We've got a run of customers who press backplate connectors together by hand and get bent pins and mixed-up parts. I want a guarded, bench-height assembly machine for one standing operator. The operator loads the steel stiffener (136 long, 21 high), an end cap and three guide modules (each 12 x 30 x 16 mm). The machine presses them in, then adds three packs of six wafers (24 x 30 x 16 mm) that arrive from the customer's feeder at the left end. Each pressing hub needs about 20 N: two hubs on a module, one on each wafer. Every wafer has two contacts on top and must be tested once it's in. A part put in the wrong way round must be refused. A finished connector weighs up to 0.5 kg, and I'd like one a minute, loading included.

It has to fit 2.5 m wide by 1.55 m deep with its doors shut, and stay under 1,100 kg for the customers' lifts. Indoor factory, 230 V single phase, 1.4 kW at most, 6 bar air. Electrics to IEC 60204-1. Nobody may be able to reach anything that moves, but loading shouldn't mean opening a door each time. It also carries a 19-inch tester, five units high (8 kg), and a tower computer of about 500 x 410 x 180 mm (12 kg).

We'll build about ten a year. Aim for 55,000 euros in parts and labour. We have the usual special-machinery shop: welding, paint, milling, turning, grinding, sheet metal, saws and a router. Foundries, moulders, printers, gear cutters, heat treaters and the automation catalogues are all a phone call away.

## Design

**What the pressing asks for**

A wafer pack has six hubs, so it needs 6 x 20 = 120 N. A module needs 40 N. The connector itself weighs only 5 N, so the push sizes the structure and the payload does not. The seven parts sit 18.2 mm apart along the stiffener, and each must meet its tool squarely.

**One carriage past fixed presses**

A rotary table is the obvious alternative. But the three packs enter at three places along the stiffener, so the table would still need a linear shift at the pack station. I use one linear axis that does both jobs: it carries the nest past five lanes and indexes the places. The wafer lane is at X -290 and the others at 168, 315, 440 and 565. The last pack needs the carriage at -673 from its zero, and the travel runs from -720 to +460.

Servo presses would give force control at every lane. At the price aimed for I keep one servo and press with air. One size of twin-piston slide, 25 bore and 100 stroke, serves all four stations and the wafer shuttle. At 2 bar it gives 2 x 491 mm² x 0.2 = 196 N, against 120 needed. At the full 6 bar it would push 589 N into the work, so regulators are locked at 2 bar. The slide stalls on the work after 98.2 mm, so the part is seated by force and not by an end stop.

**A deck that stays the datum**

The deck is steel plate, 25 thick, stitch-welded to a frame of 70 x 4 square tube. It is ground to 24.5 after welding, because welding would spoil a face ground earlier. A 40 plate would be stiffer but adds about 250 kg, which would break the weight limit.

The four stations share one aluminium plate. It is swung about its first dowel until it is true to the transfer axis and screwed down. The second hole, 400 away, is then reamed through plate and deck together. Slide, stand and post take 62 + 20 + 40 = 122 of the 125 pitch between module stations.

**The transfer axis**

A 6061 beam, 128 x 60, stands on three risers. The hubs enter 297 above the deck and the beam's centre is at 296, so a push bends the beam but hardly twists it. Over the longest span, 1,087 between riser centres, 196 N bends it 196 x 1,087³ / (48 x 69,000 x 2.3 million) = 0.03 mm.

Two size 15 rails carry four ball blocks. At the outermost place the push lies 122 from the carriage's centre, which puts 196 x (110 + 122) / 220 = 207 N on the nearer pair of blocks.

The screw is 16 across with a lead of 20, so 250 mm/s is 750 rpm. With its 13.2 root and about 1,576 between bearings it whirls near 1,000 rpm. A lead of 10 would need 1,500 rpm and is out. Two angular contact bearings hold the motor end, and the far bearing floats.

The 2.4 N m servo gives 2π x 2.4 / 0.02 x 0.9 = 679 N. Moving about 7 kg needs far less, so a smaller motor is the first saving to try.

**Holding the stiffener and refusing wrong parts**

A lever clamps the stiffener at its middle. The clamp slide pulls 71 N at 193 from the pivot and the pad sits at 89, so it presses with 154 N. A pin refuses a stiffener in the wrong place. Each module pocket has a key pin that enters a groove at one end of the module only. A key beside the wafer track catches the hubs of a reversed pack. The pockets are 42CrMo4, since parts slide over them all day.

**Bringing and testing the wafers**

A flat belt moves the packs. A pin cylinder holds the queue back while one pack runs on. Two gravity dogs on a 50 stroke slide then walk it to the shuttle, where vacuum holds it. The stepper's 1.7 N m at the roller gives 1.7 / 0.033 = 52 N at the belt. A full queue of twenty 17 g packs drags less than 2 N; the rest is for the belt and bearings.

The shuttle's slide lies flat in line with its lane. The hubs are 105 above its table, so it takes 196 x 0.105 = 21 N m in pitch. After pressing, a head with 136 N levels the pack and brings down twelve spring probes, two to a wafer, pressed in 1.5 of their 2.5 stroke. Punch and probe block are phenolic, so the probes stay insulated.

**Letting hands in**

The wafer side is closed by polycarbonate panes and an interlocked door. The loading side has a light curtain. Its window starts 130 above the deck, enough for a hand to pass beneath, so a strip of folded 2 mm steel on the deck fills the gap up to 126. The strip's left end turns in behind the front post. Breaking the curtain takes the torque off the drives and shuts the air to the manifold, but leaves mains and encoder alive, so loading costs no restart. Stop buttons and door also open the contactors and dump the air.

The panes that lie in the guard's slots are 6 thick, with 2.5 of room at each slotted edge. The longest, 1,462, grows about 3 mm in 30 degrees, or 1.5 at each end.

**How ten a year shapes the pieces**

Castings would need patterns that ten machines cannot repay, so most brackets, stands and tooling are milled from 6061 plate and bar. Inside corners that the cutter has to go round get its radius. Boxes are laser-cut and folded. The guard is sawn 6063 slot profile; its end screws hide in the slots, so the posts have 7 mm holes for the key. Slides, rails, screw, sensors and controls are bought.

**Where the boxes and cables go**

Beside the machine, the 503 wide computer would make it 2.75 m long. It stands behind the wafer line instead, and the electrical cabinet hangs on the frame's rear tubes. Cables drop through 50 mm holes in the deck. Station leads meet on a distribution board below it. The clamp's tubes and lead run in an energy chain: half the travel plus its bend needs 590 + 236 = 826, and it is 920 long.

**Building and servicing it**

Weld, grind and drill the base first, then set beam, rails, screw and carriage. Stations, wafer line and head are built on the bench and screwed down. Stands and boxes follow, then the guard, with the deck strip before the curtain. A station lifts off its dowels and returns to its place. The conveyor motor slides in slots to tension its belt.

**Check against the brief**

- Footprint: met as drawn, about 2.25 x 1.37 m shut against 2.5 x 1.55; the depth is to be checked again with the curtain moved, and the length with the infeed tunnel. The open door swings about 1 m out in front.
- Bench height: met, with the deck 900 above the floor and parts loaded at 1,186.
- Mass: to be weighed. The pieces add up to about 915 kg of the 1,100 allowed, without the roof, and that is the stated mass; a first allowance of 800 would be 115 short.
- Pressing force: 196 N against 120, met on paper; real hubs are to be tested. The station slides also take 196 x 0.122 = 24 N m in yaw, and the shuttle's takes its 21 N m in pitch; both are to be checked against the slides' rating.
- Payload of 0.5 kg: met; it adds 5 N to four ball blocks, each rated in thousands.
- Tester and computer: met. The tester hangs 39 N on each of two posts, by M5 screws that hold many times that; the computer has a four-post shelf.
- One a minute: to be tested. Machine motions add up to about 21 s, which leaves 39 for loading.
- Wafer test: there are two probes to each wafer; their contact on real parts is to be tested. Rejects are lifted out by hand into a bin.
- Wrong way round: met for end cap, modules and packs, which are refused by shape. Missed for the stiffener: the end pin refuses it upside down, but with its open side to the rear it still fits the nest. An eye in front of the nest must tell the web from the open channel and bar the start. It needs a place clear of the hands that load, and is to be tried on real stiffeners.
- Mixed-up parts: open. End cap and guide module are drawn with one outline and groove, so each fits the other's pocket. The buyer must say what tells them apart, for a key or eye to check.
- Power: computer 250, tester 100, 24 V supply 240 and transfer at peak thrust 3 x 679 x 0.25 = 509 make 1,100 W of the 1,400 before losses. Not shown: the losses must be added from the data sheets, and the servo's peak torque limited if they pass 300.
- IEC 60204-1: the lockable main switch is 700 above the floor; the whole installation is to be tested.
- No reach to moving parts: missed. The strip closes the gap under the curtain, but the guard has no roof, at 1.93 m. A fixed polycarbonate one, cut out round the display box and brought down in front to the curtain's window, must close it. Its front edge needs a rail, whose place follows the curtain's. Fingers can also reach the belt, about 40 behind the 44 x 23 infeed window; a tunnel, its length to ISO 13857, must keep them off. Stopping time is to be measured: a hand at 2 m/s covers the 342 from the curtain to the pressing gap in 0.17 s, and the nearest moving tooling is less than 100 behind the curtain, or 0.05 s. The curtain must move forward until this tooling lies behind it by 2 m/s times the measured stopping time, plus the allowance for its resolution. Deck edge, strip and side panes must follow, which lengthens the operator's reach, now 443 to the stiffener, and may use up the 0.18 m of depth left; both are to be checked once the stopping time is known.
- Price: not costed; parts and hours must be priced against the 55,000 euros before release. One servo, one repeated slide and no castings serve it.

I haven't yet drawn the roof, the infeed tunnel, the curtain's new place or the stiffener's eye in the model that follows. The first three keep hands out of the machine and the eye refuses a reversed stiffener, so I won't release it without all four, nor until it can tell an end cap from a guide module.

design.py (build123d, millimetres) builds the pieces and their assembly, and ends with product, the parts list, where each made piece names the folder of its shop programs. Part 1 of 7:

FILE: design.py
"""Automated connector assembly machine: a servo transfer axis, four pneumatic stations and a wafer line on a guarded base.

Sizes are laid out on the deck: x from the middle guard post, y from the deck's front edge, z from its top face.
"""
import math
from collections import defaultdict
from typing import NamedTuple

from build123d import *


RIGHT, BACK, UP = Vector(1, 0, 0), Vector(0, 1, 0), Vector(0, 0, 1)
LEFT, FRONT, DOWN = -RIGHT, -BACK, -UP
CUT = Mode.SUBTRACT

# Metric coarse threads, ISO 273 clearance holes, and counterbores for cap screws
PITCH = {3: 0.5, 4: 0.7, 5: 0.8, 6: 1, 8: 1.25, 10: 1.5, 12: 1.75, 16: 2}
CLEARANCE = {3: 3.4, 4: 4.5, 5: 5.5, 6: 6.6, 8: 9, 10: 11}
TAP_DRILL = {3: 2.5, 4: 3.3, 5: 4.2, 6: 5, 8: 6.8, 10: 8.5, 12: 10.2, 16: 14}
COUNTERBORE = {3: 6.5, 4: 8, 5: 9.5, 6: 11, 8: 14, 10: 17.5}
STANDOFF_D, CLINCH_D, EARTH_STUD_D = {3: 4.2, 6: 8.7}, 6.4, 6  # holes for self-clinching standoffs, M5 nuts and studs
RIVET_NUT = (8, 11, 12)  # thread, hole, length as set
LEAD_IN, CHAMFER = 0.5, 1
DOWEL_D, DOWEL_LENGTH, PIN_D, PIN_LENGTH = 6, 16, 3, 12
DIAMOND_D, DIAMOND_LAND, DIAMOND_WAIST = 5.95, 1, 4  # a diamond pin's head gives 0.13 toward its round mate, and 0.025 across
DIAMOND_SHANK = 6.02  # r6, pressed into an H7 hole
DOWEL_SLOT = 7  # length of the second locating hole in each face of a slide


class Zone(NamedTuple):
    """The extent of a piece or feature. A piece has its own origin under the middle of its zone."""
    x0: float
    x1: float
    y0: float
    y1: float
    z0: float
    z1: float

    x = property(lambda s: (s.x0 + s.x1) / 2)
    y = property(lambda s: (s.y0 + s.y1) / 2)
    z = property(lambda s: (s.z0 + s.z1) / 2)
    size = property(lambda s: (s.x1 - s.x0, s.y1 - s.y0, s.z1 - s.z0))
    place = property(lambda s: Pos(s.x, s.y, s.z0))
    home = property(lambda s: Pos(-s.x, -s.y, -s.z0))

    def but(self, **sides):
        return self._replace(**sides)

    def grown(self, x=0.0, y=0.0, z=0.0):
        return Zone(self.x0 - x, self.x1 + x, self.y0 - y, self.y1 + y, self.z0 - z, self.z1 + z)


class Bolts:
    """A screw pattern that two pieces share. The screws are driven along `way` into `seats`, the points where
    their threads begin; `grip` lies under each head, and `sink` is the depth of the counterbore."""
    patterns = defaultdict(list)

    def __init__(self, d, length, way, seats, grip, sink=0.0, head="Cap", repeat=(Pos(),)):
        self.d, self.length, self.way, self.grip, self.sink, self.head = d, length, way, grip, sink, head
        self.seats, self.repeat = [Vector(seat) for seat in seats], repeat
        self.name = f"{head} screw M{d}x{length}"
        self.places = [shift * facing(seat - way * grip, -way) for shift in repeat for seat in self.seats]
        first = sum(len(other.places) for other in Bolts.patterns[self.name]) + 1
        self.copies = [f"{self.name}-{first + k}" for k in range(len(self.places))]
        Bolts.patterns[self.name].append(self)

    def of(self, k):
        """The screws of the k-th repeat."""
        return self.copies[k * len(self.seats):(k + 1) * len(self.seats)]


class Dowels:
    """Dowels across the face where two pieces meet. They are pressed along `way` into one, and slip into the other.
    The second of a pair only clocks the piece: it is a diamond pin with its waist toward the first. It is round only
    where it enters the slot of an air slide, or where both pieces are reamed together."""
    pins = defaultdict(list)

    def __init__(self, way, seats, repeat=(Pos(),), diamond=True):
        self.way, self.seats, self.copies = way, seats, []
        self.places = [shift * facing(seat, way) for shift in repeat for seat in seats]
        for shift in repeat:
            for k, seat in enumerate(seats):
                name, waist = ("Diamond pin", seats[0] - seat) if k and diamond else ("Dowel", None)
                Dowels.pins[name].append(shift * facing(seat, way, waist))
                self.copies.append(f"{name}-{len(Dowels.pins[name])}")

    of = Bolts.of


class Slide(NamedTuple):
    """Catalogue sizes of a twin-piston air slide table, and the pressure that it runs on. It lies on z = 0 and extends along +x."""
    length: float
    width: float
    height: float
    end_plate: float
    stroke: float
    bore: float
    base_d: int
    base_holes: tuple
    table_d: int
    table_holes: tuple
    table_span: float
    grams: int
    bar: float

    def base(self, place):
        return [spot(place, x, 0, 0) for x in self.base_holes]

    def table(self, place, *rows):
        return [spot(place, self.table_holes[row], y, self.height) for row in rows for y in sorted({*pair(0, self.table_span)})]

    def base_dowels(self, place):
        return [spot(place, x + out, 0, 0) for x, out in zip(self.base_holes, pair(0, 30))]

    def table_dowels(self, place, row):
        """The locating holes between a row of threads and the next."""
        return [(a + b) / 2 for a, b in zip(self.table(place, row), self.table(place, row + 1))]


def grid(xs, ys, zs):
    xs, ys, zs = (v if isinstance(v, (tuple, list, range)) else [v] for v in (xs, ys, zs))
    return [Vector(x, y, z) for x in xs for y in ys for z in zs]


def pair(middle, spacing):
    return middle - spacing / 2, middle + spacing / 2


def along_x(*xs):
    """Shifts from the first copy to each of a row."""
    return [Pos(x - xs[0], 0, 0) for x in xs]


def facing(point, z_dir, x_dir=None):
    x_dir = x_dir or (BACK if abs(z_dir.X) > 0.5 else RIGHT)
    return Plane(origin=point, x_dir=x_dir, z_dir=z_dir).location


def spot(place, *point):
    return (place * Pos(*point)).position


# Every screw in a moving piece or a drive is set with medium threadlocker; screws that pass through polycarbonate go in dry.
# Cut edges that a hand meets are broken 0.2 to 0.5: in the program, in the tumbler, or by hand on large sheet pieces and sawn ends.
# ---------------------------------------------------------------- Base
DECK_HEIGHT = 900  # above the floor
DECK_PLATE, DECK_THICKNESS = 25, 24.5  # as rolled, and as ground after welding: its top is the datum of every station
DECK = Zone(-1030, 1210, -100, 885, -DECK_THICKNESS, 0)
DECK_STEP_X, DECK_CORNER_R = 20, 13
TUBE, TUBE_WALL, TUBE_R = 70, 4, 8
LEG_X, LEG_Y = (-930, 95, 1120), (40, 850)
LEG = Zone(*pair(LEG_X[1], TUBE), *pair(LEG_Y[0], TUBE), -830, DECK.z0 - TUBE)
LEG_PLATE = LEG.grown(-3, -3).but(z0=LEG.z0 - 16, z1=LEG.z0)
FRONT_TUBE = LEG.but(x0=LEG_X[0] - TUBE / 2, x1=LEG_X[2] + TUBE / 2, z0=LEG.z1, z1=DECK.z0)
REAR_TUBE = FRONT_TUBE.but(y0=DECK.y1 - TUBE, y1=DECK.y1)
CROSS_TUBE = LEG.but(y0=FRONT_TUBE.y1, y1=REAR_TUBE.y0, z0=LEG.z1, z1=DECK.z0)
STRETCHER = REAR_TUBE.but(x0=LEG.x1, x1=LEG_X[2] - TUBE / 2, z0=-775, z1=-705)
LOWER_SHELF = Zone(-885, 50, 50, 840, STRETCHER.z1, STRETCHER.z1 + 3)
FOOT_D, FOOT_THREAD = 80, 16
CABLE_HOLE_D, BUSHING_BORE = 50, 44
FRONT_HOLE, LEFT_HOLE, MIDDLE_HOLE, RIGHT_HOLE = (0, 130), (-790, 715), (-230, 715), (1010, 650)

# ---------------------------------------------------------------- Transfer axis
SCREW_Y, SCREW_Z, SCREW_D, LEAD = 512, 298, 16, 20
TRAVEL = (-720, 460)
BEAM = Zone(-745, 910, 540, 600, 232, 360)
BEAM_GROOVES = [BEAM.but(y0=y, y1=y + 5, z0=BEAM.z1 - 2) for y in (551, 563)]
RISER = Zone(752, 900, 550, 625, 0, 330)
RISERS = along_x(RISER.x0, -335, BEAM.x0)
RISER_SCREWS = Bolts(10, 45, UP, grid(pair(RISER.x, 80), RISER.y, 0), DECK_THICKNESS, repeat=RISERS)
RISER_DOWELS = Dowels(DOWN, grid(RISER.x, RISER.y, 0), RISERS)
BEAM_SCREWS = Bolts(10, 45, FRONT, grid(pair(RISER.x, 100), BEAM.y1, SCREW_Z), 25, repeat=RISERS)

# Size 15 profile rails and ball blocks. The rails' holes are 60 apart; those without a screw are capped flush.
RAIL_Z = pair(SCREW_Z, 80)
RAIL = Zone(-605, 895, BEAM.y0 - 15, BEAM.y0, *pair(RAIL_Z[0], 15))
RAIL_HOLES = range(RAIL.x0 + 12, RAIL.x1, 60)
RAIL_LEDGE = BEAM.but(y0=BEAM.y0 - 2, y1=BEAM.y0, z1=RAIL.z0)  # datum of the lower rail; the carriage sets the upper one
RAILS = [Pos(0, 0, z - RAIL_Z[0]) for z in RAIL_Z]
RAIL_SCREWS = Bolts(4, 16, BACK, grid([RAIL_HOLES[0], *RAIL_HOLES[1::2], RAIL_HOLES[-1]], BEAM.y0, RAIL.z), 9.5, 5.5, repeat=RAILS)
CARRIAGE = Zone(130, 430, 474, SCREW_Y, *pair(SCREW_Z, 120))
BALL_BLOCK = Zone(*pair(CARRIAGE.x - 110, 61), CARRIAGE.y1, BEAM.y0 - 4, *pair(RAIL.z, 34))
BALL_BLOCKS = [rail * shift for rail in RAILS for shift in along_x(0, 220)]
BLOCK_SCREWS = Bolts(4, 25, BACK, grid(pair(BALL_BLOCK.x, 26), CARRIAGE.y1, pair(RAIL.z, 26)), 20, 18, repeat=BALL_BLOCKS)

NUT_D, NUT_LENGTH, NUT_FLANGE_D, NUT_FLANGE, NUT_CIRCLE = 28, 42, 48, 10, 38  # DIN 69051 form B
NUT_BLOCK = Zone(*pair(CARRIAGE.x, 48), 486, 536, *pair(SCREW_Z, 40))
NUT_HOLES = [BACK.rotate(Axis.X, side + angle) * NUT_CIRCLE / 2 for side in (0, 180) for angle in (-45, 0, 45)]
NUT_SCREWS = Bolts(5, 20, RIGHT, [point + (NUT_BLOCK.x0, SCREW_Y, SCREW_Z) for point in NUT_HOLES], NUT_FLANGE)
NUT_BLOCK_SCREWS = Bolts(5, 14, BACK, grid(CARRIAGE.x + 6, NUT_BLOCK.y0, pair(SCREW_Z, 29)), 6, 6)
NUT_BLOCK_DOWELS = Dowels(BACK, grid(CARRIAGE.x + 17, NUT_BLOCK.y0, pair(SCREW_Z, 24)))  # carry the thrust

FIXED_BEARING, FREE_BEARING = (12, 28, 8), (10, 26, 8)  # 7001 and 6000: bore, outside, width
SPACER_BORE, SHOULDER_D = FIXED_BEARING[0] + 0.1, 17  # the shoulder bears on the inner ring only
BEARING_BLOCK = Zone(-664, -610, 480, BEAM.y0, *pair(SCREW_Z, 84))
BEARING_BLOCK_SCREWS = Bolts(8, 50, BACK, grid(-642, BEAM.y0, pair(SCREW_Z, 60)), 36, 24)
BEARING_BLOCK_DOWELS = Dowels(BACK, grid(-622, BEAM.y0, pair(SCREW_Z, 60)))
BEARING_NIP = 0.4  # the pair stands proud of its seat, so that the cap clamps the outer rings
BEARING_CAP = Zone(BEARING_BLOCK.x0 - BEARING_NIP - 8, BEARING_BLOCK.x0 - BEARING_NIP, *pair(SCREW_Y, 44), *pair(SCREW_Z, 44))
CAP_SCREWS = Bolts(4, 12, RIGHT, grid(BEARING_BLOCK.x0, pair(SCREW_Y, 28), pair(SCREW_Z, 28)), 3.5 + BEARING_NIP, 4.5)
END_PLATE = Zone(BEAM.x1, BEAM.x1 + 22, 484, BEAM.y1, BEAM.z0, 352)
END_PLATE_SCREWS = Bolts(8, 30, LEFT, grid(BEAM.x1, BEAM.y, pair(END_PLATE.z, 60)), 13, 9)
END_PLATE_DOWELS = Dowels(LEFT, grid(BEAM.x1, BEAM.y, pair(END_PLATE.z, 96)))
END_PLATE_HOLES = grid(END_PLATE.x, END_PLATE.y0, pair(SCREW_Z, 58))
FREE_BEARING_X = END_PLATE.x0 + 6
BUFFER_D, BUFFER_LENGTH, BUFFER_Y, BUFFER_Z = 14, 20, 494, 330

# 750 W servo: 80 flange, 70 pilot, four holes on a 90 circle, 19 shaft
MOTOR_PLATE = Zone(BEAM.x0 - 16, BEAM.x0, 470, BEAM.y1, *pair(SCREW_Z, 84))
MOTOR_PLATE_SCREWS = Bolts(8, 25, RIGHT, grid(BEAM.x0, 578, pair(SCREW_Z, 50)), 7, 9)
MOTOR_PLATE_DOWELS = Dowels(RIGHT, grid(BEAM.x0, 552, pair(SCREW_Z, 68)))
SERVO = Zone(MOTOR_PLATE.x0 - 180, MOTOR_PLATE.x0, *pair(SCREW_Y, 80), *pair(SCREW_Z, 80))
SERVO_PILOT, SERVO_SHAFT, SERVO_SHAFT_LENGTH, SERVO_HOLES, ENCODER_CAP = 70, 19, 40, 63.6, 46
SERVO_SCREWS = Bolts(6, 20, RIGHT, grid(SERVO.x1, pair(SCREW_Y, SERVO_HOLES), pair(SCREW_Z, SERVO_HOLES)), 8)
COUPLING_X, COUPLING_D, COUPLING_LENGTH, COUPLING_HUB, COUPLING_SLIT = -740, 50, 58, 20, 1.5
COUPLING_SCREWS = Bolts(5, 16, BACK, grid(pair(COUPLING_X + COUPLING_LENGTH / 2, COUPLING_LENGTH - COUPLING_HUB), SCREW_Y + COUPLING_SLIT / 2, SCREW_Z + 16), 8, 20)

LIMIT_FLAG = Zone(*pair(CARRIAGE.x, 30), 490, 528, CARRIAGE.z0 - 16, CARRIAGE.z0)
FLAG_SCREWS = Bolts(4, 25, UP, grid(pair(CARRIAGE.x, 16), 498, CARRIAGE.z0), 16)
LIMIT_SWITCH = Zone(*pair(732, 18), 529.5, 562, BEAM.z0 - 10, BEAM.z0)
LIMIT_SWITCHES = along_x(LIMIT_SWITCH.x, -380, -440)  # right limit, home, left limit
LIMIT_SCREWS = Bolts(3, 16, UP, grid(LIMIT_SWITCH.x, (546, 556), BEAM.z0), 10, repeat=LIMIT_SWITCHES)

# Energy chain for the clamp's tubes and lead: it lies on the deck and rolls in one plane under the carriage
CHAIN_WIDTH, CHAIN_HEIGHT, CHAIN_R, CHAIN_LENGTH, CHAIN_WALL, HANGER_SHEET = 26, 23, 75, 920, 3, 4
CHAIN_HANGER = Zone(300, 380, CARRIAGE.y1 - CHAIN_WIDTH, CARRIAGE.y1, CHAIN_HEIGHT + 2 * CHAIN_R, CARRIAGE.z0)
CHAIN_FIXED_X = CHAIN_HANGER.x1 + sum(TRAVEL) / 2  # under the middle of the moving end's travel
CHAIN_BEND_X = (CHAIN_FIXED_X + CHAIN_HANGER.x1 + CHAIN_LENGTH - math.pi * CHAIN_R) / 2 + CHAIN_R
CHAIN_END = CHAIN_HANGER.but(x0=CHAIN_FIXED_X - 30, x1=CHAIN_FIXED_X, z0=0, z1=CHAIN_HEIGHT)
CHAIN_ENDS = [Pos(), Pos(CHAIN_HANGER.x1 - CHAIN_FIXED_X, 2 * CHAIN_END.y, CHAIN_HANGER.z0) * Rot(X=180)]
CHAIN_SCREWS = Bolts(4, 8, DOWN, grid(pair(CHAIN_END.x, 12), CHAIN_END.y, 0), CHAIN_WALL, repeat=CHAIN_ENDS)
HANGER_SCREWS = Bolts(4, 12, UP, grid(pair(CHAIN_HANGER.x0 + 12, 12), CHAIN_HANGER.y, CARRIAGE.z0), HANGER_SHEET)

# ---------------------------------------------------------------- Air slides
AIR_BAR, PRESS_BAR, FEED_BAR = 6, 2, 3  # the line, and what the regulator plates under the valves are locked at
STATION_SLIDE = Slide(250, 94, 62, 12, 100, 25, 6, (60, 200), 5, (72, 108, 200, 236), 76, 2600, PRESS_BAR)
FEED_SLIDE = Slide(115, 50, 44, 12, 50, 12, 5, (25, 90), 4, (50, 75), 40, 480, FEED_BAR)
HEAD_SLIDE = Slide(115, 50, 40, 11, 50, 12, 5, (35, 95), 4, (30, 60), 40, 500, AIR_BAR)
GATE_SLIDE = Slide(80, 40, 24, 8, 20, 8, 4, (20, 60), 3, (), 32, 170, AIR_BAR)
CLAMP_SLIDE = Slide(44, 54, 22, 8, 8, 10, 4, (10, 30), 4, (48,), 0, 130, AIR_BAR)

# ---------------------------------------------------------------- Nest and work
WORK_Y, WORK_Z = 436, 286  # the nest's back face, and the level on which the parts travel
NEST_BAR = Zone(50, 510, 428, CARRIAGE.y0, 264, 324)
NEST_BAR_SCREWS = Bolts(8, 40, BACK, grid(pair(CARRIAGE.x, 220), CARRIAGE.y0, 310), 28.5, 9.5)
NEST_BAR_DOWELS = Dowels(BACK, grid(pair(CARRIAGE.x, 120), CARRIAGE.y0, 271))
STIFFENER = Zone(279, 415, NEST_BAR.y0, WORK_Y, WORK_Z - 1, WORK_Z + 20)
STIFFENER_SHEET = 0.8
CLAMP_POCKET = NEST_BAR.but(x0=420, x1=482, y1=WORK_Y + CLAMP_SLIDE.height)
CLAMP_PLACE = facing((CLAMP_POCKET.x, CLAMP_POCKET.y1, 268), FRONT, UP)
CLAMP_RESERVE = 1  # stroke left when the jaw bears on the stiffener
CLAMP_SCREWS = Bolts(4, 16, FRONT, CLAMP_SLIDE.base(CLAMP_PLACE), 10, 6)
# The jaw is a lever. The slide pulls its forked end down by a pin on the slide's centre line, and its pad bears on the stiffener's middle.
JAW_PIN, = CLAMP_SLIDE.table(CLAMP_PLACE * Pos(CLAMP_RESERVE, 0, 0), 0)
JAW_PIVOT = Vector(258, WORK_Y, JAW_PIN.Z)
JAW_PIN_D, JAW_PIN_LENGTH, JAW_PIN_THREAD, PIVOT_PLAY = 5, 8, 4, 0.2  # shoulder screws
CLAMP_JAW = Zone(JAW_PIVOT.X, JAW_PIN.X, WORK_Y - JAW_PIN_LENGTH, WORK_Y, *pair(JAW_PIN.Z, 12)).grown(7, -PIVOT_PLAY / 2)
JAW_PAD = CLAMP_JAW.but(x0=STIFFENER.x - 12, x1=STIFFENER.x + 12, z0=STIFFENER.z1)
NEST_PIN, NEST_PIN_OUT = Vector(STIFFENER.x1 - 4, WORK_Y, STIFFENER.z), 3  # locates the stiffener lengthwise
# A pin at the stiffener's left end refuses it anywhere else; two above it keep the connector from tipping once unclamped
KEEPER_PLAY, KEEPER_OUT = 0.2, 5
KEEPER_PINS = [Vector(STIFFENER.x0 - KEEPER_PLAY - PIN_D / 2, WORK_Y, STIFFENER.z), *grid(pair(STIFFENER.x, 120), WORK_Y, STIFFENER.z1 + KEEPER_PLAY + PIN_D / 2)]

# The connector: four modules with a pack of wafers between each two. The wafers come pegged together. Each module is pressed
# into the stiffener by two hubs, and each wafer by one
MODULE_WIDTH, MODULE_DEPTH, MODULE_HEIGHT, MODULE_R = 12, 30, 16, 2.5
WAFERS, WAFER_PITCH, PART_GAP = 6, 4, 0.2
PACK_WIDTH = WAFERS * WAFER_PITCH
WAFER_OFFSETS = [WAFER_PITCH * (k - (WAFERS - 1) / 2) for k in range(WAFERS)]
HUB_D, HUB_LENGTH, HUB_SPAN, HUB_HEIGHT = 2, 1.5, 4.5, 11
PART_X = [STIFFENER.x + k * ((MODULE_WIDTH + PACK_WIDTH) / 2 + PART_GAP) for k in range(-3, 4)]
HUB_X = [middle + x for k, middle in enumerate(PART_X) for x in (WAFER_OFFSETS if k % 2 else pair(0, HUB_SPAN))]
# Both ends of a wafer's conductor lie in cavities in its top, staggered against the next wafer's
CONTACTS, CAVITY_D, CAVITY_DEPTH = [(x, y + 3 * (k % 2)) for y in (6, 14) for k, x in enumerate(WAFER_OFFSETS)], 2, 2
MODULE_KEY_Y, MODULE_KEY_OUT = 3.5, 2  # a pin in each pocket enters a groove under the module's front end, and refuses it any other way round
MODULE_Y = 307  # front of a waiting part
SEATING_STROKE = WORK_Y - STIFFENER_SHEET - MODULE_DEPTH - MODULE_Y  # the slide stalls on the work, short of its own stop
EYE_Y = MODULE_Y + 10  # where the sensors of a nest look at its part

# ---------------------------------------------------------------- Stations
STATION_X = (257, 397, 522, 647)  # the face of each stand that carries its slide
STATIONS, GUIDE_STATIONS = along_x(*STATION_X), along_x(*STATION_X[1:])
SLIDE_PLACES = [facing((x, 40, 175), LEFT, BACK) for x in STATION_X]
TABLE_X = [x - STATION_SLIDE.height for x in STATION_X]
STATION_PLATE = Zone(185, 690, 72, 330, 0, 12)
STATION_PLATE_SCREWS = Bolts(8, 25, DOWN, grid((344, 594), (118, 300), 0), 12)
# The plate is swung about its first dowel until it is true to the transfer axis; the second hole is then reamed together with the deck.
STATION_PLATE_DOWELS = Dowels(DOWN, grid(pair(STATION_PLATE.x, 400), STATION_PLATE.y, 0), diamond=False)
STAND = Zone(STATION_X[0], STATION_X[0] + 20, STATION_PLATE.y0, 312, STATION_PLATE.z1, 222)
STAND_SCREWS = Bolts(8, 55, UP, grid(STAND.x, pair(STAND.y, 170), STAND.z0), STAND.z0 + DECK_THICKNESS, repeat=STATIONS)
STAND_DOWELS = Dowels(DOWN, grid(STAND.x, pair(STAND.y, 110), STAND.z0), STATIONS)
SLIDE_SCREWS = Bolts(6, 25, LEFT, STATION_SLIDE.base(SLIDE_PLACES[0]), 13, 7, repeat=STATIONS)
SLIDE_DOWELS = Dowels(RIGHT, STATION_SLIDE.base_dowels(SLIDE_PLACES[0]), STATIONS, diamond=False)
SENSOR_BLOCK = STAND.but(x0=STAND.x0 - 4, y0=266, y1=306, z0=STAND.z1, z1=280)
SENSOR_BLOCK_SCREWS = Bolts(5, 45, DOWN, grid(STAND.x, (286, 298), STAND.z1), 36, 22, repeat=STATIONS)
PART_SENSOR = Zone(*pair(SENSOR_BLOCK.x - 3, 12), SENSOR_BLOCK.y0 - 8, SENSOR_BLOCK.y0, 238, 274)
PART_SENSOR_SCREWS = Bolts(3, 14, BACK, grid(PART_SENSOR.x, SENSOR_BLOCK.y0, (244, 256)), 8, repeat=STATIONS)

# Tooling of the guide module stations
TOOL_POST = Zone(TABLE_X[1] - 40, TABLE_X[1], 100, 160, 120, 330)
TOOL_POST_SCREWS = Bolts(5, 35, RIGHT, STATION_SLIDE.table(SLIDE_PLACES[1], 0, 1), 27, 13, repeat=GUIDE_STATIONS)
TOOL_POST_DOWELS = Dowels(LEFT, STATION_SLIDE.table_dowels(SLIDE_PLACES[1], 0), GUIDE_STATIONS, diamond=False)
TOOL_ARM = TOOL_POST.but(y0=TOOL_POST.y1, y1=327, z0=134, z1=314)
TOOL_ARM_HEEL, TOOL_ARM_DEPTH = 28, 36
TOOL_ARM_SCREWS = Bolts(6, 60, BACK, grid(TOOL_POST.x - 6, TOOL_POST.y1, (150, 303)), 49, 11, repeat=GUIDE_STATIONS)
TOOL_ARM_DOWELS = Dowels(FRONT, grid(TOOL_POST.x, TOOL_POST.y1, pair(TOOL_ARM.z, 124)), GUIDE_STATIONS)
MODULE_NEST = Zone(*pair(TOOL_POST.x, 36), 200, TOOL_ARM.y1, 276, 298)
MODULE_NEST_SCREWS = Bolts(5, 25, DOWN, grid(MODULE_NEST.x, (216, 290), MODULE_NEST.z0), 16, 6, repeat=GUIDE_STATIONS)
MODULE_NEST_DOWELS = Dowels(DOWN, grid(MODULE_NEST.x, (228, 278), MODULE_NEST.z0), GUIDE_STATIONS)
NEST_PLAY = 0.1
PLUNGER_D, PLUNGER_LENGTH, PLUNGER_BALL, PLUNGER_OUT = 4, 9, 2.5, 0.4  # holds the module in its pocket, the ball half pressed in
PLUNGER_Y, PLUNGER_Z = MODULE_NEST.y1 - 5, WORK_Z + 6
PLUNGER_PLACE = facing((MODULE_WIDTH / 2, PLUNGER_Y, PLUNGER_Z), RIGHT)
NEST_EYE, KEY_EYE = Vector(MODULE_NEST.x, EYE_Y, MODULE_NEST.z0), Vector(MODULE_NEST.x0, EYE_Y, WORK_Z + 6)

# Key check of the second station: its amplifier rides with the tooling; the fibre needs the end cap's place empty
KEY_PLATE = Zone(262, TOOL_POST.x1, TOOL_POST.y0 - 12, TOOL_POST.y0, 226, 343)
KEY_BLOCK = Zone(KEY_PLATE.x0, TOOL_POST.x0, TOOL_POST.y0, 150, KEY_PLATE.z0, KEY_PLATE.z1)
KEY_BLOCK_SCREWS = Bolts(5, 16, BACK, grid(279, TOOL_POST.y0, (236, 316)), 7, 5)
KEY_PLATE_SCREWS = Bolts(5, 16, BACK, grid(322, TOOL_POST.y0, (236, 316)), 7, 5)
KEY_STRIP = Zone(*pair(300, 24), KEY_PLATE.y0 - 6, KEY_PLATE.y0, 262, 336)
KEY_STRIP_SCREWS = Bolts(4, 14, BACK, grid(KEY_STRIP.x, KEY_PLATE.y0, (275, 305, 324)), 6)
FIBRE_AMPLIFIER = Zone(KEY_BLOCK.x0 - 14, KEY_BLOCK.x0, 112, 146, 245, 335)
AMPLIFIER_SCREWS = Bolts(3, 20, RIGHT, grid(KEY_BLOCK.x0, 134, pair(FIBRE_AMPLIFIER.z, 50)), 14)

# Tooling of the end cap station
CAP_PLATE = Zone(TABLE_X[0] - 12, TABLE_X[0], 136, 300, 128, 300)
CAP_PLATE_SCREWS = Bolts(5, 14, RIGHT, STATION_SLIDE.table(SLIDE_PLACES[0], 1, 3), 6, 6)
CAP_PLATE_DOWELS = Dowels(LEFT, STATION_SLIDE.table_dowels(SLIDE_PLACES[0], 2), diamond=False)
CAP_NEST = Zone(CAP_PLATE.x0 - 30, CAP_PLATE.x0, 215, MODULE_NEST.y1, 272, MODULE_NEST.z1)
CAP_NEST_SCREWS = Bolts(5, 35, RIGHT, grid(CAP_PLATE.x0, (232, 284), CAP_NEST.z), 24, 6)
CAP_NEST_DOWELS = Dowels(RIGHT, grid(CAP_PLATE.x0, (222, 272), CAP_NEST.z))
CAP_EYE, CAP_SENSOR = Vector(CAP_NEST.x, EYE_Y, CAP_NEST.z0), Vector(CAP_NEST.x0, EYE_Y, KEY_EYE.Z)
CAP_CUT_OFF = 7  # the side sensor sees as far as the pocket's middle, and not its far wall
SMALL_PROFILE = 25
CABLE_POST = Zone(*pair(134, SMALL_PROFILE), *pair(160, SMALL_PROFILE), 0, 300)
CABLE_POST_FOOT = Zone(CABLE_POST.x0, CABLE_POST.x1, CABLE_POST.y0 - 25, CABLE_POST.y1, 0, 12)
CABLE_POST_SCREWS = Bolts(6, 20, UP, grid(CABLE_POST.x, CABLE_POST.y, CABLE_POST_FOOT.z1), 5, 7)
CABLE_FOOT_SCREWS = Bolts(6, 20, DOWN, grid(CABLE_POST.x, CABLE_POST.y0 - 14, 0), 12)

# ---------------------------------------------------------------- On the beam
LANE_COVER = Zone(170, 588, 522, 618, BEAM.z1, BEAM.z1 + 4)
LANE_COVER_SCREWS = Bolts(5, 14, DOWN, grid(196, 588, BEAM.z1), 4)
FINGER = Zone(270, 346, 424, 598, LANE_COVER.z1, LANE_COVER.z1 + 12)
FINGER_OUTLINE = [(0, 174), (0, 70), (32, 14, 12), (32, 0), (76, 0), (76, 30), (60, 70, 12), (60, 174)]
FINGER_SCREWS = Bolts(5, 25, DOWN, grid((277, 323), 588, BEAM.z1), 16, repeat=GUIDE_STATIONS)
FINGER_POST = Zone(FINGER.x1 - 10, FINGER.x1, FINGER.y0, FINGER.y0 + 10, 333, FINGER.z0)
FINGER_POST_SCREWS = Bolts(4, 14, DOWN, grid(FINGER_POST.x, FINGER_POST.y, FINGER.z0), 7, 5, repeat=GUIDE_STATIONS)
FINGER_SENSOR = Vector(FINGER_POST.x, FINGER_POST.y0, 339)
SENSOR_BRACKET = Zone(594, 620, 542, 598, BEAM.z1, 432)
SENSOR_BRACKET_SCREWS = Bolts(5, 25, DOWN, grid(SENSOR_BRACKET.x, (576, 590), BEAM.z1), 16)
LANE_SENSOR = Zone(*pair(SENSOR_BRACKET.x + 6, 14), SENSOR_BRACKET.y0 - 20, SENSOR_BRACKET.y0, 366, 418)
LANE_SENSOR_SCREWS = Bolts(3, 25, BACK, grid(LANE_SENSOR.x, SENSOR_BRACKET.y0, (376, 394)), 20)
MOTOR_COVER = Zone(-792, -512, 456, 700, BEAM.z1, BEAM.z1 + 5)
MOTOR_COVER_SCREWS = Bolts(5, 14, DOWN, grid(pair(MOTOR_COVER.x + 20, 180), 588, BEAM.z1), 5, head="Button")
LEAD_BLOCK = Zone(-288, -244, 520, 590, BEAM.z1, 388)
LEAD_CHANNEL = LEAD_BLOCK.but(y0=554, y1=577, z1=BEAM.z1 + 9.4)  # grips the two tester cables
LEAD_BLOCK_SCREWS = Bolts(5, 35, DOWN, grid(LEAD_BLOCK.x, pair(LEAD_CHANNEL.y, 36), BEAM.z1), 28)

# ---------------------------------------------------------------- Wafer conveyor
WAFER_X, TRACK_Y = -290, MODULE_Y + MODULE_DEPTH / 2
ROLLER_X, ROLLER_D, ROLLER_BORE, ROLLER_GAP, BELT_THICKNESS = (-372, -948), 64, 18, 2, 2
CROWN, CROWN_LENGTH = 0.3, 24  # tapered roller ends keep the belt in the middle
STEP_DOWN = 0.2  # at each hand-over: infeed plate, belt, dead plate, shuttle
BELT_TOP = WORK_Z + 2 * STEP_DOWN
ROLLER_Z = BELT_TOP - BELT_THICKNESS - ROLLER_D / 2
# The 6902 bearings are pressed onto short seats against a shaft's shoulders, and slide in the sides with end float
SHAFT_BEARING, BEARING_FLOAT = (15, 28, 7), 0.3
SHAFT_D, SHAFT_PLAY, SHAFT_FLAT = 12, 0.04, 1  # roller, flange bearing and pulley slide on
FRONT_SIDE = Zone(-998, -322, 260, 272, 215, WORK_Z + 1)
REAR_SIDE = FRONT_SIDE.but(y0=368, y1=380)
BELT_BED = Zone(-908, -412, FRONT_SIDE.y1, REAR_SIDE.y0, BELT_TOP - 14, BELT_TOP - BELT_THICKNESS)
SHAFT_END_Y = REAR_SIDE.y0 + SHAFT_BEARING[2]
ROLLER_WIDTH = BELT_BED.size[1] - 2 * ROLLER_GAP
BED_X = (-870, -730, -430)
DEAD_PLATE = BELT_BED.but(x0=ROLLER_X[0] + 12, x1=FRONT_SIDE.x1, z0=BELT_BED.z0 - STEP_DOWN, z1=BELT_TOP - STEP_DOWN)
DEAD_PLATES = [Pos(), Pos(sum(ROLLER_X), 2 * BELT_BED.y, 2 * STEP_DOWN) * Rot(Z=180)]  # the second is the infeed plate
RAMP, RAMP_LENGTH = 0.8, 6  # of the edge that takes a pack off the belt
FRONT_SIDE_SCREWS = Bolts(5, 14, BACK, grid(BED_X, FRONT_SIDE.y1, BELT_BED.z), 6, 6)
REAR_SIDE_SCREWS = Bolts(5, 14, FRONT, grid(BED_X, REAR_SIDE.y0, BELT_BED.z), 6, 6)
DEAD_PLATE_SCREWS = Bolts(4, 18, FRONT, grid((-336, -327), REAR_SIDE.y0, 281.5), 12, repeat=DEAD_PLATES)
FLARE, FLARE_LENGTH = 4, 20  # mouth of the guides
FRONT_GUIDE = FRONT_SIDE.but(y1=MODULE_Y - 0.2, z0=FRONT_SIDE.z1, z1=FRONT_SIDE.z1 + 8)
REAR_GUIDE = FRONT_GUIDE.but(y0=MODULE_Y + MODULE_DEPTH + 0.2, y1=REAR_SIDE.y1)
FRONT_GUIDE_SCREWS = Bolts(4, 12, DOWN, grid((-775, -545, -335), FRONT_SIDE.y, FRONT_SIDE.z1), 3.5, 4.5)
REAR_GUIDE_SCREWS = Bolts(4, 12, DOWN, grid(-965, REAR_SIDE.y, FRONT_SIDE.z1), 3.5, 4.5)
# Stops a pack that comes in with its hubs to the front
INFEED_KEY = Zone(*pair(FRONT_GUIDE.x0 + FLARE_LENGTH + 10, 20), FRONT_GUIDE.y0, FRONT_GUIDE.y1 - 0.2, FRONT_GUIDE.z1, FRONT_GUIDE.z1 + 6)
INFEED_KEY_SCREWS = Bolts(4, 25, DOWN, grid(pair(INFEED_KEY.x, 10), FRONT_SIDE.y, FRONT_SIDE.z1), INFEED_KEY.z1 - FRONT_SIDE.z1)
QUEUE_X = (-790, -695, -600, -505)
QUEUE_SENSORS = along_x(*QUEUE_X)
QUEUE_POST = Zone(*pair(QUEUE_X[0], 56), 340, REAR_SIDE.y1, REAR_GUIDE.z1, 328)
QUEUE_HOOD = QUEUE_POST.but(y0=312, z0=QUEUE_POST.z1, z1=QUEUE_POST.z1 + 5)
QUEUE_SLOT, QUEUE_SLOT_Z = (16, 4, 2), (310, 317)
QUEUE_RECESS = QUEUE_HOOD.grown(-10).but(y0=332, y1=364, z0=QUEUE_HOOD.z1 - 1)
QUEUE_SCREWS = Bolts(4, 55, DOWN, grid(pair(QUEUE_X[0], 16), REAR_SIDE.y, REAR_SIDE.z1), 46, repeat=QUEUE_SENSORS)
QUEUE_SENSOR = Vector(QUEUE_X[0], TRACK_Y, QUEUE_HOOD.z1)
TRACK_CUT_OFF = 30  # the track's sensors see as far as a pack, and not the belt under it
# The lips of two hold-downs keep a pack level from the belt to the shuttle
HOLD_DOWN = Zone(FRONT_SIDE.x1 - QUEUE_POST.size[0], FRONT_SIDE.x1, 329, REAR_SIDE.y1, REAR_GUIDE.z1, 308)
HOLD_DOWNS = along_x(HOLD_DOWN.x, -412)
HOLD_DOWN_REBATE = HOLD_DOWN.but(y1=QUEUE_POST.y0, z1=BELT_TOP + MODULE_HEIGHT + 0.3)
HOLD_DOWN_STEM = 24
HOLD_DOWN_SCREWS = Bolts(4, 25, DOWN, grid(pair(HOLD_DOWN.x, 12), REAR_SIDE.y, REAR_SIDE.z1), 16.5, 4.5, repeat=HOLD_DOWNS)
PICK_UP_EYE = Vector(HOLD_DOWN.x - 20, HOLD_DOWN_REBATE.y1 + 8, 299.5)  # stops the belt with a pack 4 ahead of the first dog
CONVEYOR_LEG = Zone(-560, -500, REAR_SIDE.y1, REAR_SIDE.y1 + 25, 0, 301)
CONVEYOR_LEGS = along_x(CONVEYOR_LEG.x, -830)
CONVEYOR_LEG_SCREWS = Bolts(6, 25, FRONT, grid(pair(CONVEYOR_LEG.x, 36), REAR_SIDE.y1, 245), 16, 9, repeat=CONVEYOR_LEGS)
CONVEYOR_LEG_DOWELS = Dowels(FRONT, grid(CONVEYOR_LEG.x, REAR_SIDE.y1, REAR_SIDE.z), CONVEYOR_LEGS)
CONVEYOR_DECK_SCREWS = Bolts(8, 40, UP, grid(pair(CONVEYOR_LEG.x, 36), CONVEYOR_LEG.y, 0), DECK_THICKNESS, repeat=CONVEYOR_LEGS)
CONVEYOR_DECK_DOWELS = Dowels(DOWN, grid(CONVEYOR_LEG.x, CONVEYOR_LEG.y, 0), CONVEYOR_LEGS)
# Escapement: once the last queue sensor sees a pack, a pin cylinder pinches the one behind it against the front guide, or bars
# its way. The belt slips under the queue and takes the first pack on alone to the pick-up eye
ESCAPEMENT = Vector(QUEUE_X[-1] - 1.5 * PACK_WIDTH, CONVEYOR_LEG.y1, REAR_GUIDE.z)
ESCAPEMENT_THREAD, ESCAPEMENT_LENGTH, ESCAPEMENT_BORE, ESCAPEMENT_ROD, ESCAPEMENT_STROKE = 10, 20, 6, 3, 5

# Belt drive: NEMA 23 stepper, HTD 5M pulleys of 20 and 40 teeth
SHEET = 2
BELT_GUARD = Zone(-590, -312, -38, 32, 2, 325)
GUARD_CORNER = 165
DRIVE_PLATE = BELT_GUARD.grown(-SHEET).but(y0=20, z0=0, z1=BELT_GUARD.z1 - SHEET)
DRIVE_FOOT = Zone(-470, -330, DRIVE_PLATE.y1, DRIVE_PLATE.y1 + 40, 0, 25)
DRIVE_FOOT_SCREWS = Bolts(8, 40, DOWN, grid(pair(DRIVE_FOOT.x, 60), DRIVE_FOOT.y + 4, 0), 25)
DRIVE_PLATE_SCREWS = Bolts(6, 25, BACK, grid(pair(DRIVE_FOOT.x, 110), DRIVE_PLATE.y1, DRIVE_FOOT.z), 12)
# KFL001 self-aligning flange bearing; it is tightened last, where the shaft holds it
FLANGE_BEARING, FLANGE_HOLES, FLANGE_FOOT = Vector(ROLLER_X[0], DRIVE_PLATE.y1, ROLLER_Z), 48, 5.5
FLANGE_COLLAR, FLANGE_SET_SCREW = (19, 18), 14.5
FLANGE_SCREWS = Bolts(6, 16, FRONT, grid(ROLLER_X[0], DRIVE_PLATE.y1, pair(ROLLER_Z, FLANGE_HOLES)), FLANGE_FOOT)
STEPPER_X, STEPPER_Z, STEPPER_PILOT, STEPPER_HOLES, STEPPER_SHAFT = -520, 80, 38.1, 47.14, 8
STEPPER = Zone(*pair(STEPPER_X, 57), DRIVE_PLATE.y0, DRIVE_PLATE.y0 + 76, *pair(STEPPER_Z, 57))
STEPPER_PLATE = Zone(*pair(STEPPER_X, 124), STEPPER.y0 - 5, STEPPER.y0, *pair(STEPPER_Z, 84))
TAKE_UP, STEPPER_WINDOW = 6, 92  # the motor slides so far each way in its window, to slacken or tension the belt
TAKE_UP_SCREWS = Bolts(5, 16, BACK, grid(pair(STEPPER_X, 102), DRIVE_PLATE.y0, pair(STEPPER_Z, 50)), 5)
STEPPER_SCREWS = Bolts(4, 10, FRONT, grid(pair(STEPPER_X, STEPPER_HOLES), STEPPER.y0, pair(STEPPER_Z, STEPPER_HOLES)), 5)
SMALL_PULLEY_D, LARGE_PULLEY_D, PULLEY_Y, PULLEY_WIDTH, PULLEY_HUB = 31, 62, 6, 11, 8
GUARD_LEFT_SCREWS = Bolts(4, 10, RIGHT, grid(DRIVE_PLATE.x0, DRIVE_PLATE.y, (30, 125)), SHEET, head="Button")
GUARD_RIGHT_SCREWS = Bolts(4, 10, LEFT, grid(DRIVE_PLATE.x1, DRIVE_PLATE.y, (40, 290)), SHEET, head="Button")

# ---------------------------------------------------------------- Wafer feed, shuttle, gate and head
FEED_BRACKET = Zone(-567, -452, 206, FRONT_SIDE.y0, FRONT_SIDE.z0, 235)
FEED_PLACE = facing((FEED_BRACKET.x0, 231, FEED_BRACKET.z1), UP, RIGHT)
FEED_BRACKET_SCREWS = Bolts(5, 45, BACK, grid(pair(FEED_BRACKET.x, 92), FRONT_SIDE.y0, FEED_BRACKET.z), 36, 18)
FEED_SLIDE_SCREWS = Bolts(5, 20, UP, FEED_SLIDE.base(FEED_PLACE), 12, 8)
FEED_PLATE = Zone(-532, -394, 205, 257, 279, 297)
FEED_PLATE_SCREWS = Bolts(4, 25, DOWN, FEED_SLIDE.table(FEED_PLACE, 0, 1), 18)
FEED_ARM = Zone(-481, -305, 214, 226, FEED_PLATE.z1, 366)
FEED_ARM_HEEL, FEED_ARM_DEPTH = 50, 24
FEED_ARM_SCREWS = Bolts(5, 20, UP, grid((-470, -442), FEED_ARM.y, FEED_ARM.z0), 11, 7)
# Two gravity dogs walk a pack from the belt to the dead plate, and the one before it onto the shuttle. Each leans on a pin
# going forward and swings over the pack coming back
DOG_BAR = Zone(-456, FEED_ARM.x0 + FEED_ARM_HEEL, FEED_ARM.y1, TRACK_Y - 15, 312, 328)
DOG_BAR_SCREWS = Bolts(4, 14, BACK, grid(pair(DOG_BAR.x, 12), FEED_ARM.y1, DOG_BAR.z), 7, 5)
DOG_PLATE = Zone(DOG_BAR.x0, -356, DOG_BAR.y1, DOG_BAR.y1 + 10, 306, 334)
DOG_PLATE_SCREWS = Bolts(4, 16, FRONT, grid(pair(DOG_BAR.x, 12), DOG_BAR.y1, DOG_BAR.z), 10)
DOG_NOSE, DOG_HUB, DOG_BITE, DOG_PITCH, DOG_SWING = 18, 6, 2, 46, 72
PIVOT_D, PIVOT_LENGTH, PIVOT_THREAD = 6, 10, 5  # ISO 7379 shoulder screw
DOG_X = WAFER_X - PACK_WIDTH / 2 - PART_GAP - FEED_SLIDE.stroke - DOG_NOSE
DOG_PIVOTS = grid((DOG_X - DOG_PITCH, DOG_X), DOG_PLATE.y1, WORK_Z + MODULE_HEIGHT - DOG_BITE + DOG_NOSE)
DOG_PINS = [pivot + (DOG_HUB + PIN_D / 2, 0, 10) for pivot in DOG_PIVOTS]
FEED_SENSOR = Zone(-462, -424, 211, 229, FEED_ARM.z1, 400)
FEED_SENSOR_SCREWS = Bolts(3, 10, DOWN, grid(pair(FEED_SENSOR.x, 48), FEED_ARM.y, FEED_ARM.z1), 4)

# The shuttle's slide lies on a riser, in line with the lane and just under the conveyor's end
SHUTTLE_RISER, SHUTTLE_STEM, SHUTTLE_FLANGE = Zone(*pair(WAFER_X, 40), 150, 340, 0, 130), 100, 25
SHUTTLE_PLACE = facing((WAFER_X, SHUTTLE_RISER.y - sum(STATION_SLIDE.base_holes) / 2, SHUTTLE_RISER.z1), UP, BACK)
SHUTTLE_RISER_SCREWS = Bolts(8, 40, UP, grid(WAFER_X, pair(SHUTTLE_RISER.y, 50), 0), DECK_THICKNESS)
SHUTTLE_RISER_DOWELS = Dowels(DOWN, grid(WAFER_X, pair(SHUTTLE_RISER.y, 82), 0))
SHUTTLE_SLIDE_SCREWS = Bolts(6, 35, UP, STATION_SLIDE.base(SHUTTLE_PLACE), SHUTTLE_FLANGE)
SHUTTLE_SLIDE_DOWELS = Dowels(DOWN, STATION_SLIDE.base_dowels(SHUTTLE_PLACE), diamond=False)
SHUTTLE_TABLE_Z = SHUTTLE_RISER.z1 + STATION_SLIDE.height
SHUTTLE_PLATE = Zone(*pair(WAFER_X, STATION_SLIDE.width), 250, 365, SHUTTLE_TABLE_Z, SHUTTLE_TABLE_Z + 16)
SHUTTLE_PLATE_SCREWS = Bolts(5, 20, DOWN, STATION_SLIDE.table(SHUTTLE_PLACE, 2, 3), 10, 6)
SHUTTLE_PLATE_DOWELS = Dowels(UP, STATION_SLIDE.table_dowels(SHUTTLE_PLACE, 2), diamond=False)
SHUTTLE_POST = Zone(*pair(WAFER_X, 56), SHUTTLE_PLATE.y0, SHUTTLE_PLATE.y0 + 20, SHUTTLE_PLATE.z1, 304)
SHUTTLE_POST_SCREWS = Bolts(6, 25, UP, grid(pair(WAFER_X, 18), SHUTTLE_POST.y, SHUTTLE_POST.z0), 9, 7)
SHUTTLE_POST_DOWELS = Dowels(DOWN, grid(pair(WAFER_X, 42), SHUTTLE_POST.y, SHUTTLE_POST.z0))
SHUTTLE_NEST = Zone(*pair(WAFER_X, 60), SHUTTLE_POST.y1, MODULE_NEST.y1, 272, 300)
SHUTTLE_NEST_SCREWS = Bolts(5, 25, BACK, grid(pair(WAFER_X, 38), SHUTTLE_POST.y1, 284), 15, 5)
SHUTTLE_NEST_DOWELS = Dowels(FRONT, grid(pair(WAFER_X, 18), SHUTTLE_POST.y1, SHUTTLE_NEST.z))
# Floor and pusher touch the pack only: beside it they stand back from the parts already in the stiffener
SHUTTLE_LAND, FLOOR_RELIEF, PUSHER_WIDTH, PUSHER_RELIEF = 14, 0.6, PACK_WIDTH - 2, 2
# Vacuum holds the pack where dog and gate have put it, from before they withdraw until it is pressed home
VACUUM_PORT, VACUUM_CUP, VACUUM_THREAD = Vector(WAFER_X, EYE_Y, SHUTTLE_NEST.z0), 11, 5
SHUTTLE_SENSOR = Vector(WAFER_X, SHUTTLE_POST.y0, 244)  # sees the carriage in front of the lane

GATE_UPRIGHT = Zone(-160, -85, 280, 300, 0, 365)
GATE_UPRIGHT_SCREWS = Bolts(8, 40, UP, grid(pair(GATE_UPRIGHT.x, 46), GATE_UPRIGHT.y, 0), DECK_THICKNESS)
GATE_UPRIGHT_DOWELS = Dowels(DOWN, grid(GATE_UPRIGHT.x, GATE_UPRIGHT.y, 0))
GATE_UPRIGHT_HOLE = Vector(GATE_UPRIGHT.x + 14, GATE_UPRIGHT.y0, 194)
GATE_ARM = Zone(-246, GATE_UPRIGHT.x1, GATE_UPRIGHT.y1, 378, 345, GATE_UPRIGHT.z1)
GATE_ARM_SCREWS = Bolts(6, 25, BACK, grid(pair(GATE_UPRIGHT.x, 28), GATE_ARM.y0, GATE_ARM.z), 14, 6)
GATE_ARM_DOWELS = Dowels(BACK, grid(pair(GATE_UPRIGHT.x, 54), GATE_ARM.y0, GATE_ARM.z))
GATE_PLACE = facing((-157, TRACK_Y, GATE_ARM.z0), DOWN, LEFT)

GATE_SLIDE_SCREWS = Bolts(4, 18, DOWN, GATE_SLIDE.base(GATE_PLACE), 12, 8)
GATE_FINGER = Zone(WAFER_X + PACK_WIDTH / 2 + GATE_SLIDE.stroke, -245, *pair(TRACK_Y, 22), WORK_Z + 2, 341)
GATE_FINGER_SCREWS = Bolts(3, 14, RIGHT, grid(GATE_FINGER.x1, pair(TRACK_Y, 10), 327), 9, 4)

HEAD_BRACKET = Zone(-458, -362, BEAM.y1, BEAM.y1 + 20, 280, 485)
HEAD_BRACKET_SCREWS = Bolts(8, 35, FRONT, grid(pair(HEAD_BRACKET.x, 60), BEAM.y1, 320), 20)
HEAD_ARM = Zone(HEAD_BRACKET.x1 - 16, HEAD_BRACKET.x1, 376, BEAM.y1, 392, HEAD_BRACKET.z1)
HEAD_ARM_SCREWS = Bolts(8, 35, FRONT, grid(HEAD_ARM.x, BEAM.y1, pair(HEAD_ARM.z, 60)), 20)
HEAD_PLACE = facing((HEAD_ARM.x1, 400, 503), RIGHT, DOWN)
HEAD_SLIDE_SCREWS = Bolts(5, 16, RIGHT, HEAD_SLIDE.base(HEAD_PLACE), 8, 8)
HEAD_PLATE = Zone(-322, -308, 374, 426, 378, 484)
HEAD_PLATE_SCREWS = Bolts(4, 14, LEFT, HEAD_SLIDE.table(HEAD_PLACE, 0, 1), 8, 6)
PROBE_BLOCK = Zone(HEAD_PLATE.x1, -272, 380, 426, 367, 431)
PROBE_WALL, PROBE_FOOT = 6, 14
PROBE_BLOCK_SCREWS = Bolts(4, 14, LEFT, grid(HEAD_PLATE.x1, pair(PROBE_BLOCK.y, 26), 420), PROBE_WALL)
PUNCH_STROKE = HEAD_SLIDE.stroke - 2  # the head stalls on the pack, which lies on the shuttle
# The insulating punch presses the six wafers level on the shuttle's floor and guides the probes
SEATING_PUNCH = Zone(*pair(WAFER_X, PACK_WIDTH), 400, 426, WORK_Z + MODULE_HEIGHT + PUNCH_STROKE, PROBE_BLOCK.z0)
PUNCH_SCREWS = Bolts(3, 25, DOWN, grid(pair(WAFER_X, 12), 405, PROBE_BLOCK.z0), PROBE_FOOT)
PROBE_D, PROBE_COLLAR, PROBE_STROKE, PROBE_PRESS = 1.7, (2.3, 1), 2.5, 1.5  # two spring probes to each wafer
PROBE_OUT = CAVITY_DEPTH + PROBE_PRESS
PROBES = [Vector(WAFER_X + x, MODULE_Y + SEATING_STROKE + y, SEATING_PUNCH.z0) for x, y in CONTACTS]
PROBE_PLUG = Zone(-292, -276, 384, 398, PROBE_BLOCK.z0 + PROBE_FOOT, 402)
PROBE_PLUG_SCREWS = Bolts(3, 14, UP, grid(PROBE_PLUG.x, PROBE_PLUG.y, PROBE_PLUG.z0), 9, 5)

# ---------------------------------------------------------------- Guard
PROFILE, SLOT, SLOT_LIP, SLOT_ROOM, PROFILE_CORE, PROFILE_R = 38, 8.2, 3, 19, 15, 3
HALF = PROFILE / 2
GUARD_HEIGHT, MID_RAIL_Z = 1028, 296
TOP_RAIL_Z = GUARD_HEIGHT - HALF
GUARD_LEFT, GUARD_RIGHT, GUARD_FRONT, GUARD_REAR = -1003, 1179, -62, 849  # post centres
SIDE_POST_Y, RIGHT_POST_Y, REAR_POST_X, STUB_END_X = 589, 32, -303, -735
KEYBOARD_POST_X = -365  # props the keyboard arm
PANE, PANE_PLAY, KEY_HOLE = 6, 2.5, 7  # a pane lies in a rubber gasket, and has this much room at each edge to grow
GASKET_SQUEEZE = 0.35  # of each lip
POST_FOOT = Zone(-HALF - 32, HALF, -HALF, HALF, 0, 15)
FOOT_PLACES = [Pos(GUARD_RIGHT, GUARD_REAR), Pos(REAR_POST_X, GUARD_REAR) * Rot(Z=180), Pos(GUARD_RIGHT, RIGHT_POST_Y) * Rot(Z=-90),
               Pos(KEYBOARD_POST_X, GUARD_REAR)]
FOOT_POST_SCREWS = Bolts(8, 25, UP, grid(0, 0, POST_FOOT.z1), 6, 9, repeat=FOOT_PLACES)
FOOT_DECK_SCREWS = Bolts(8, 16, DOWN, grid(POST_FOOT.x0 + 14, 0, 0), 6, 9, repeat=FOOT_PLACES)
DECK_POSTS = [(0, GUARD_FRONT), (GUARD_LEFT, GUARD_FRONT), (GUARD_LEFT, SIDE_POST_Y), (GUARD_LEFT, GUARD_REAR)]
POST_SCREWS = Bolts(8, 45, UP, DECK_POSTS, DECK_THICKNESS)

# End fasteners: a button head in the rail's end, caught behind the lips of the post's slot
FRONT_RAILS = [Pos(), Pos(0, 0, TOP_RAIL_Z - MID_RAIL_Z)]
FRONT_RAIL_LEFT = Bolts(8, 20, RIGHT, grid(GUARD_LEFT + HALF, GUARD_FRONT, MID_RAIL_Z), SLOT_LIP, head="Button", repeat=FRONT_RAILS)
FRONT_RAIL_RIGHT = Bolts(8, 20, LEFT, grid(-HALF, GUARD_FRONT, MID_RAIL_Z), SLOT_LIP, head="Button", repeat=FRONT_RAILS)
LEFT_RAIL_FRONT = Bolts(8, 20, BACK, grid(GUARD_LEFT, GUARD_FRONT + HALF, TOP_RAIL_Z), SLOT_LIP, head="Button")
LEFT_RAIL_REAR = Bolts(8, 20, FRONT, grid(GUARD_LEFT, GUARD_REAR - HALF, TOP_RAIL_Z), SLOT_LIP, head="Button")
STUB_RAIL_END = Bolts(8, 20, RIGHT, grid(GUARD_LEFT + HALF, SIDE_POST_Y, TOP_RAIL_Z), SLOT_LIP, head="Button")
CROSS_RAIL_FRONT = Bolts(8, 20, BACK, grid(0, GUARD_FRONT + HALF, TOP_RAIL_Z), SLOT_LIP, head="Button")
REAR_RAIL_LEFT = Bolts(8, 20, RIGHT, grid(REAR_POST_X + HALF, GUARD_REAR, TOP_RAIL_Z), SLOT_LIP, head="Button")
REAR_RAIL_RIGHT = Bolts(8, 20, LEFT, grid(GUARD_RIGHT - HALF, GUARD_REAR, TOP_RAIL_Z), SLOT_LIP, head="Button")
RIGHT_RAIL_FRONT = Bolts(8, 20, BACK, grid(GUARD_RIGHT, RIGHT_POST_Y + HALF, TOP_RAIL_Z), SLOT_LIP, head="Button")
RIGHT_RAIL_REAR = Bolts(8, 20, FRONT, grid(GUARD_RIGHT, GUARD_REAR - HALF, TOP_RAIL_Z), SLOT_LIP, head="Button")
CROSS_RAIL_REAR = Bolts(8, 55, FRONT, grid(0, GUARD_REAR - HALF, TOP_RAIL_Z), PROFILE, head="Button")
SIDE_POST_TOP = Bolts(8, 55, DOWN, grid(GUARD_LEFT, SIDE_POST_Y, GUARD_HEIGHT - PROFILE), PROFILE, head="Button")

PANE_EDGE = PROFILE_CORE / 2 + PANE_PLAY  # from a profile's centre
PANE_TOP = TOP_RAIL_Z - PANE_EDGE
FRONT_PANE = Zone(GUARD_LEFT + PANE_EDGE, -PANE_EDGE, *pair(GUARD_FRONT, PANE), 0, MID_RAIL_Z - PANE_EDGE)
REAR_PANE = Zone(REAR_POST_X + PANE_EDGE, GUARD_RIGHT - PANE_EDGE, *pair(GUARD_REAR, PANE), POST_FOOT.z1, PANE_TOP)
RIGHT_PANE = Zone(*pair(GUARD_RIGHT, PANE), RIGHT_POST_Y + PANE_EDGE, GUARD_REAR - PANE_EDGE, POST_FOOT.z1, PANE_TOP)
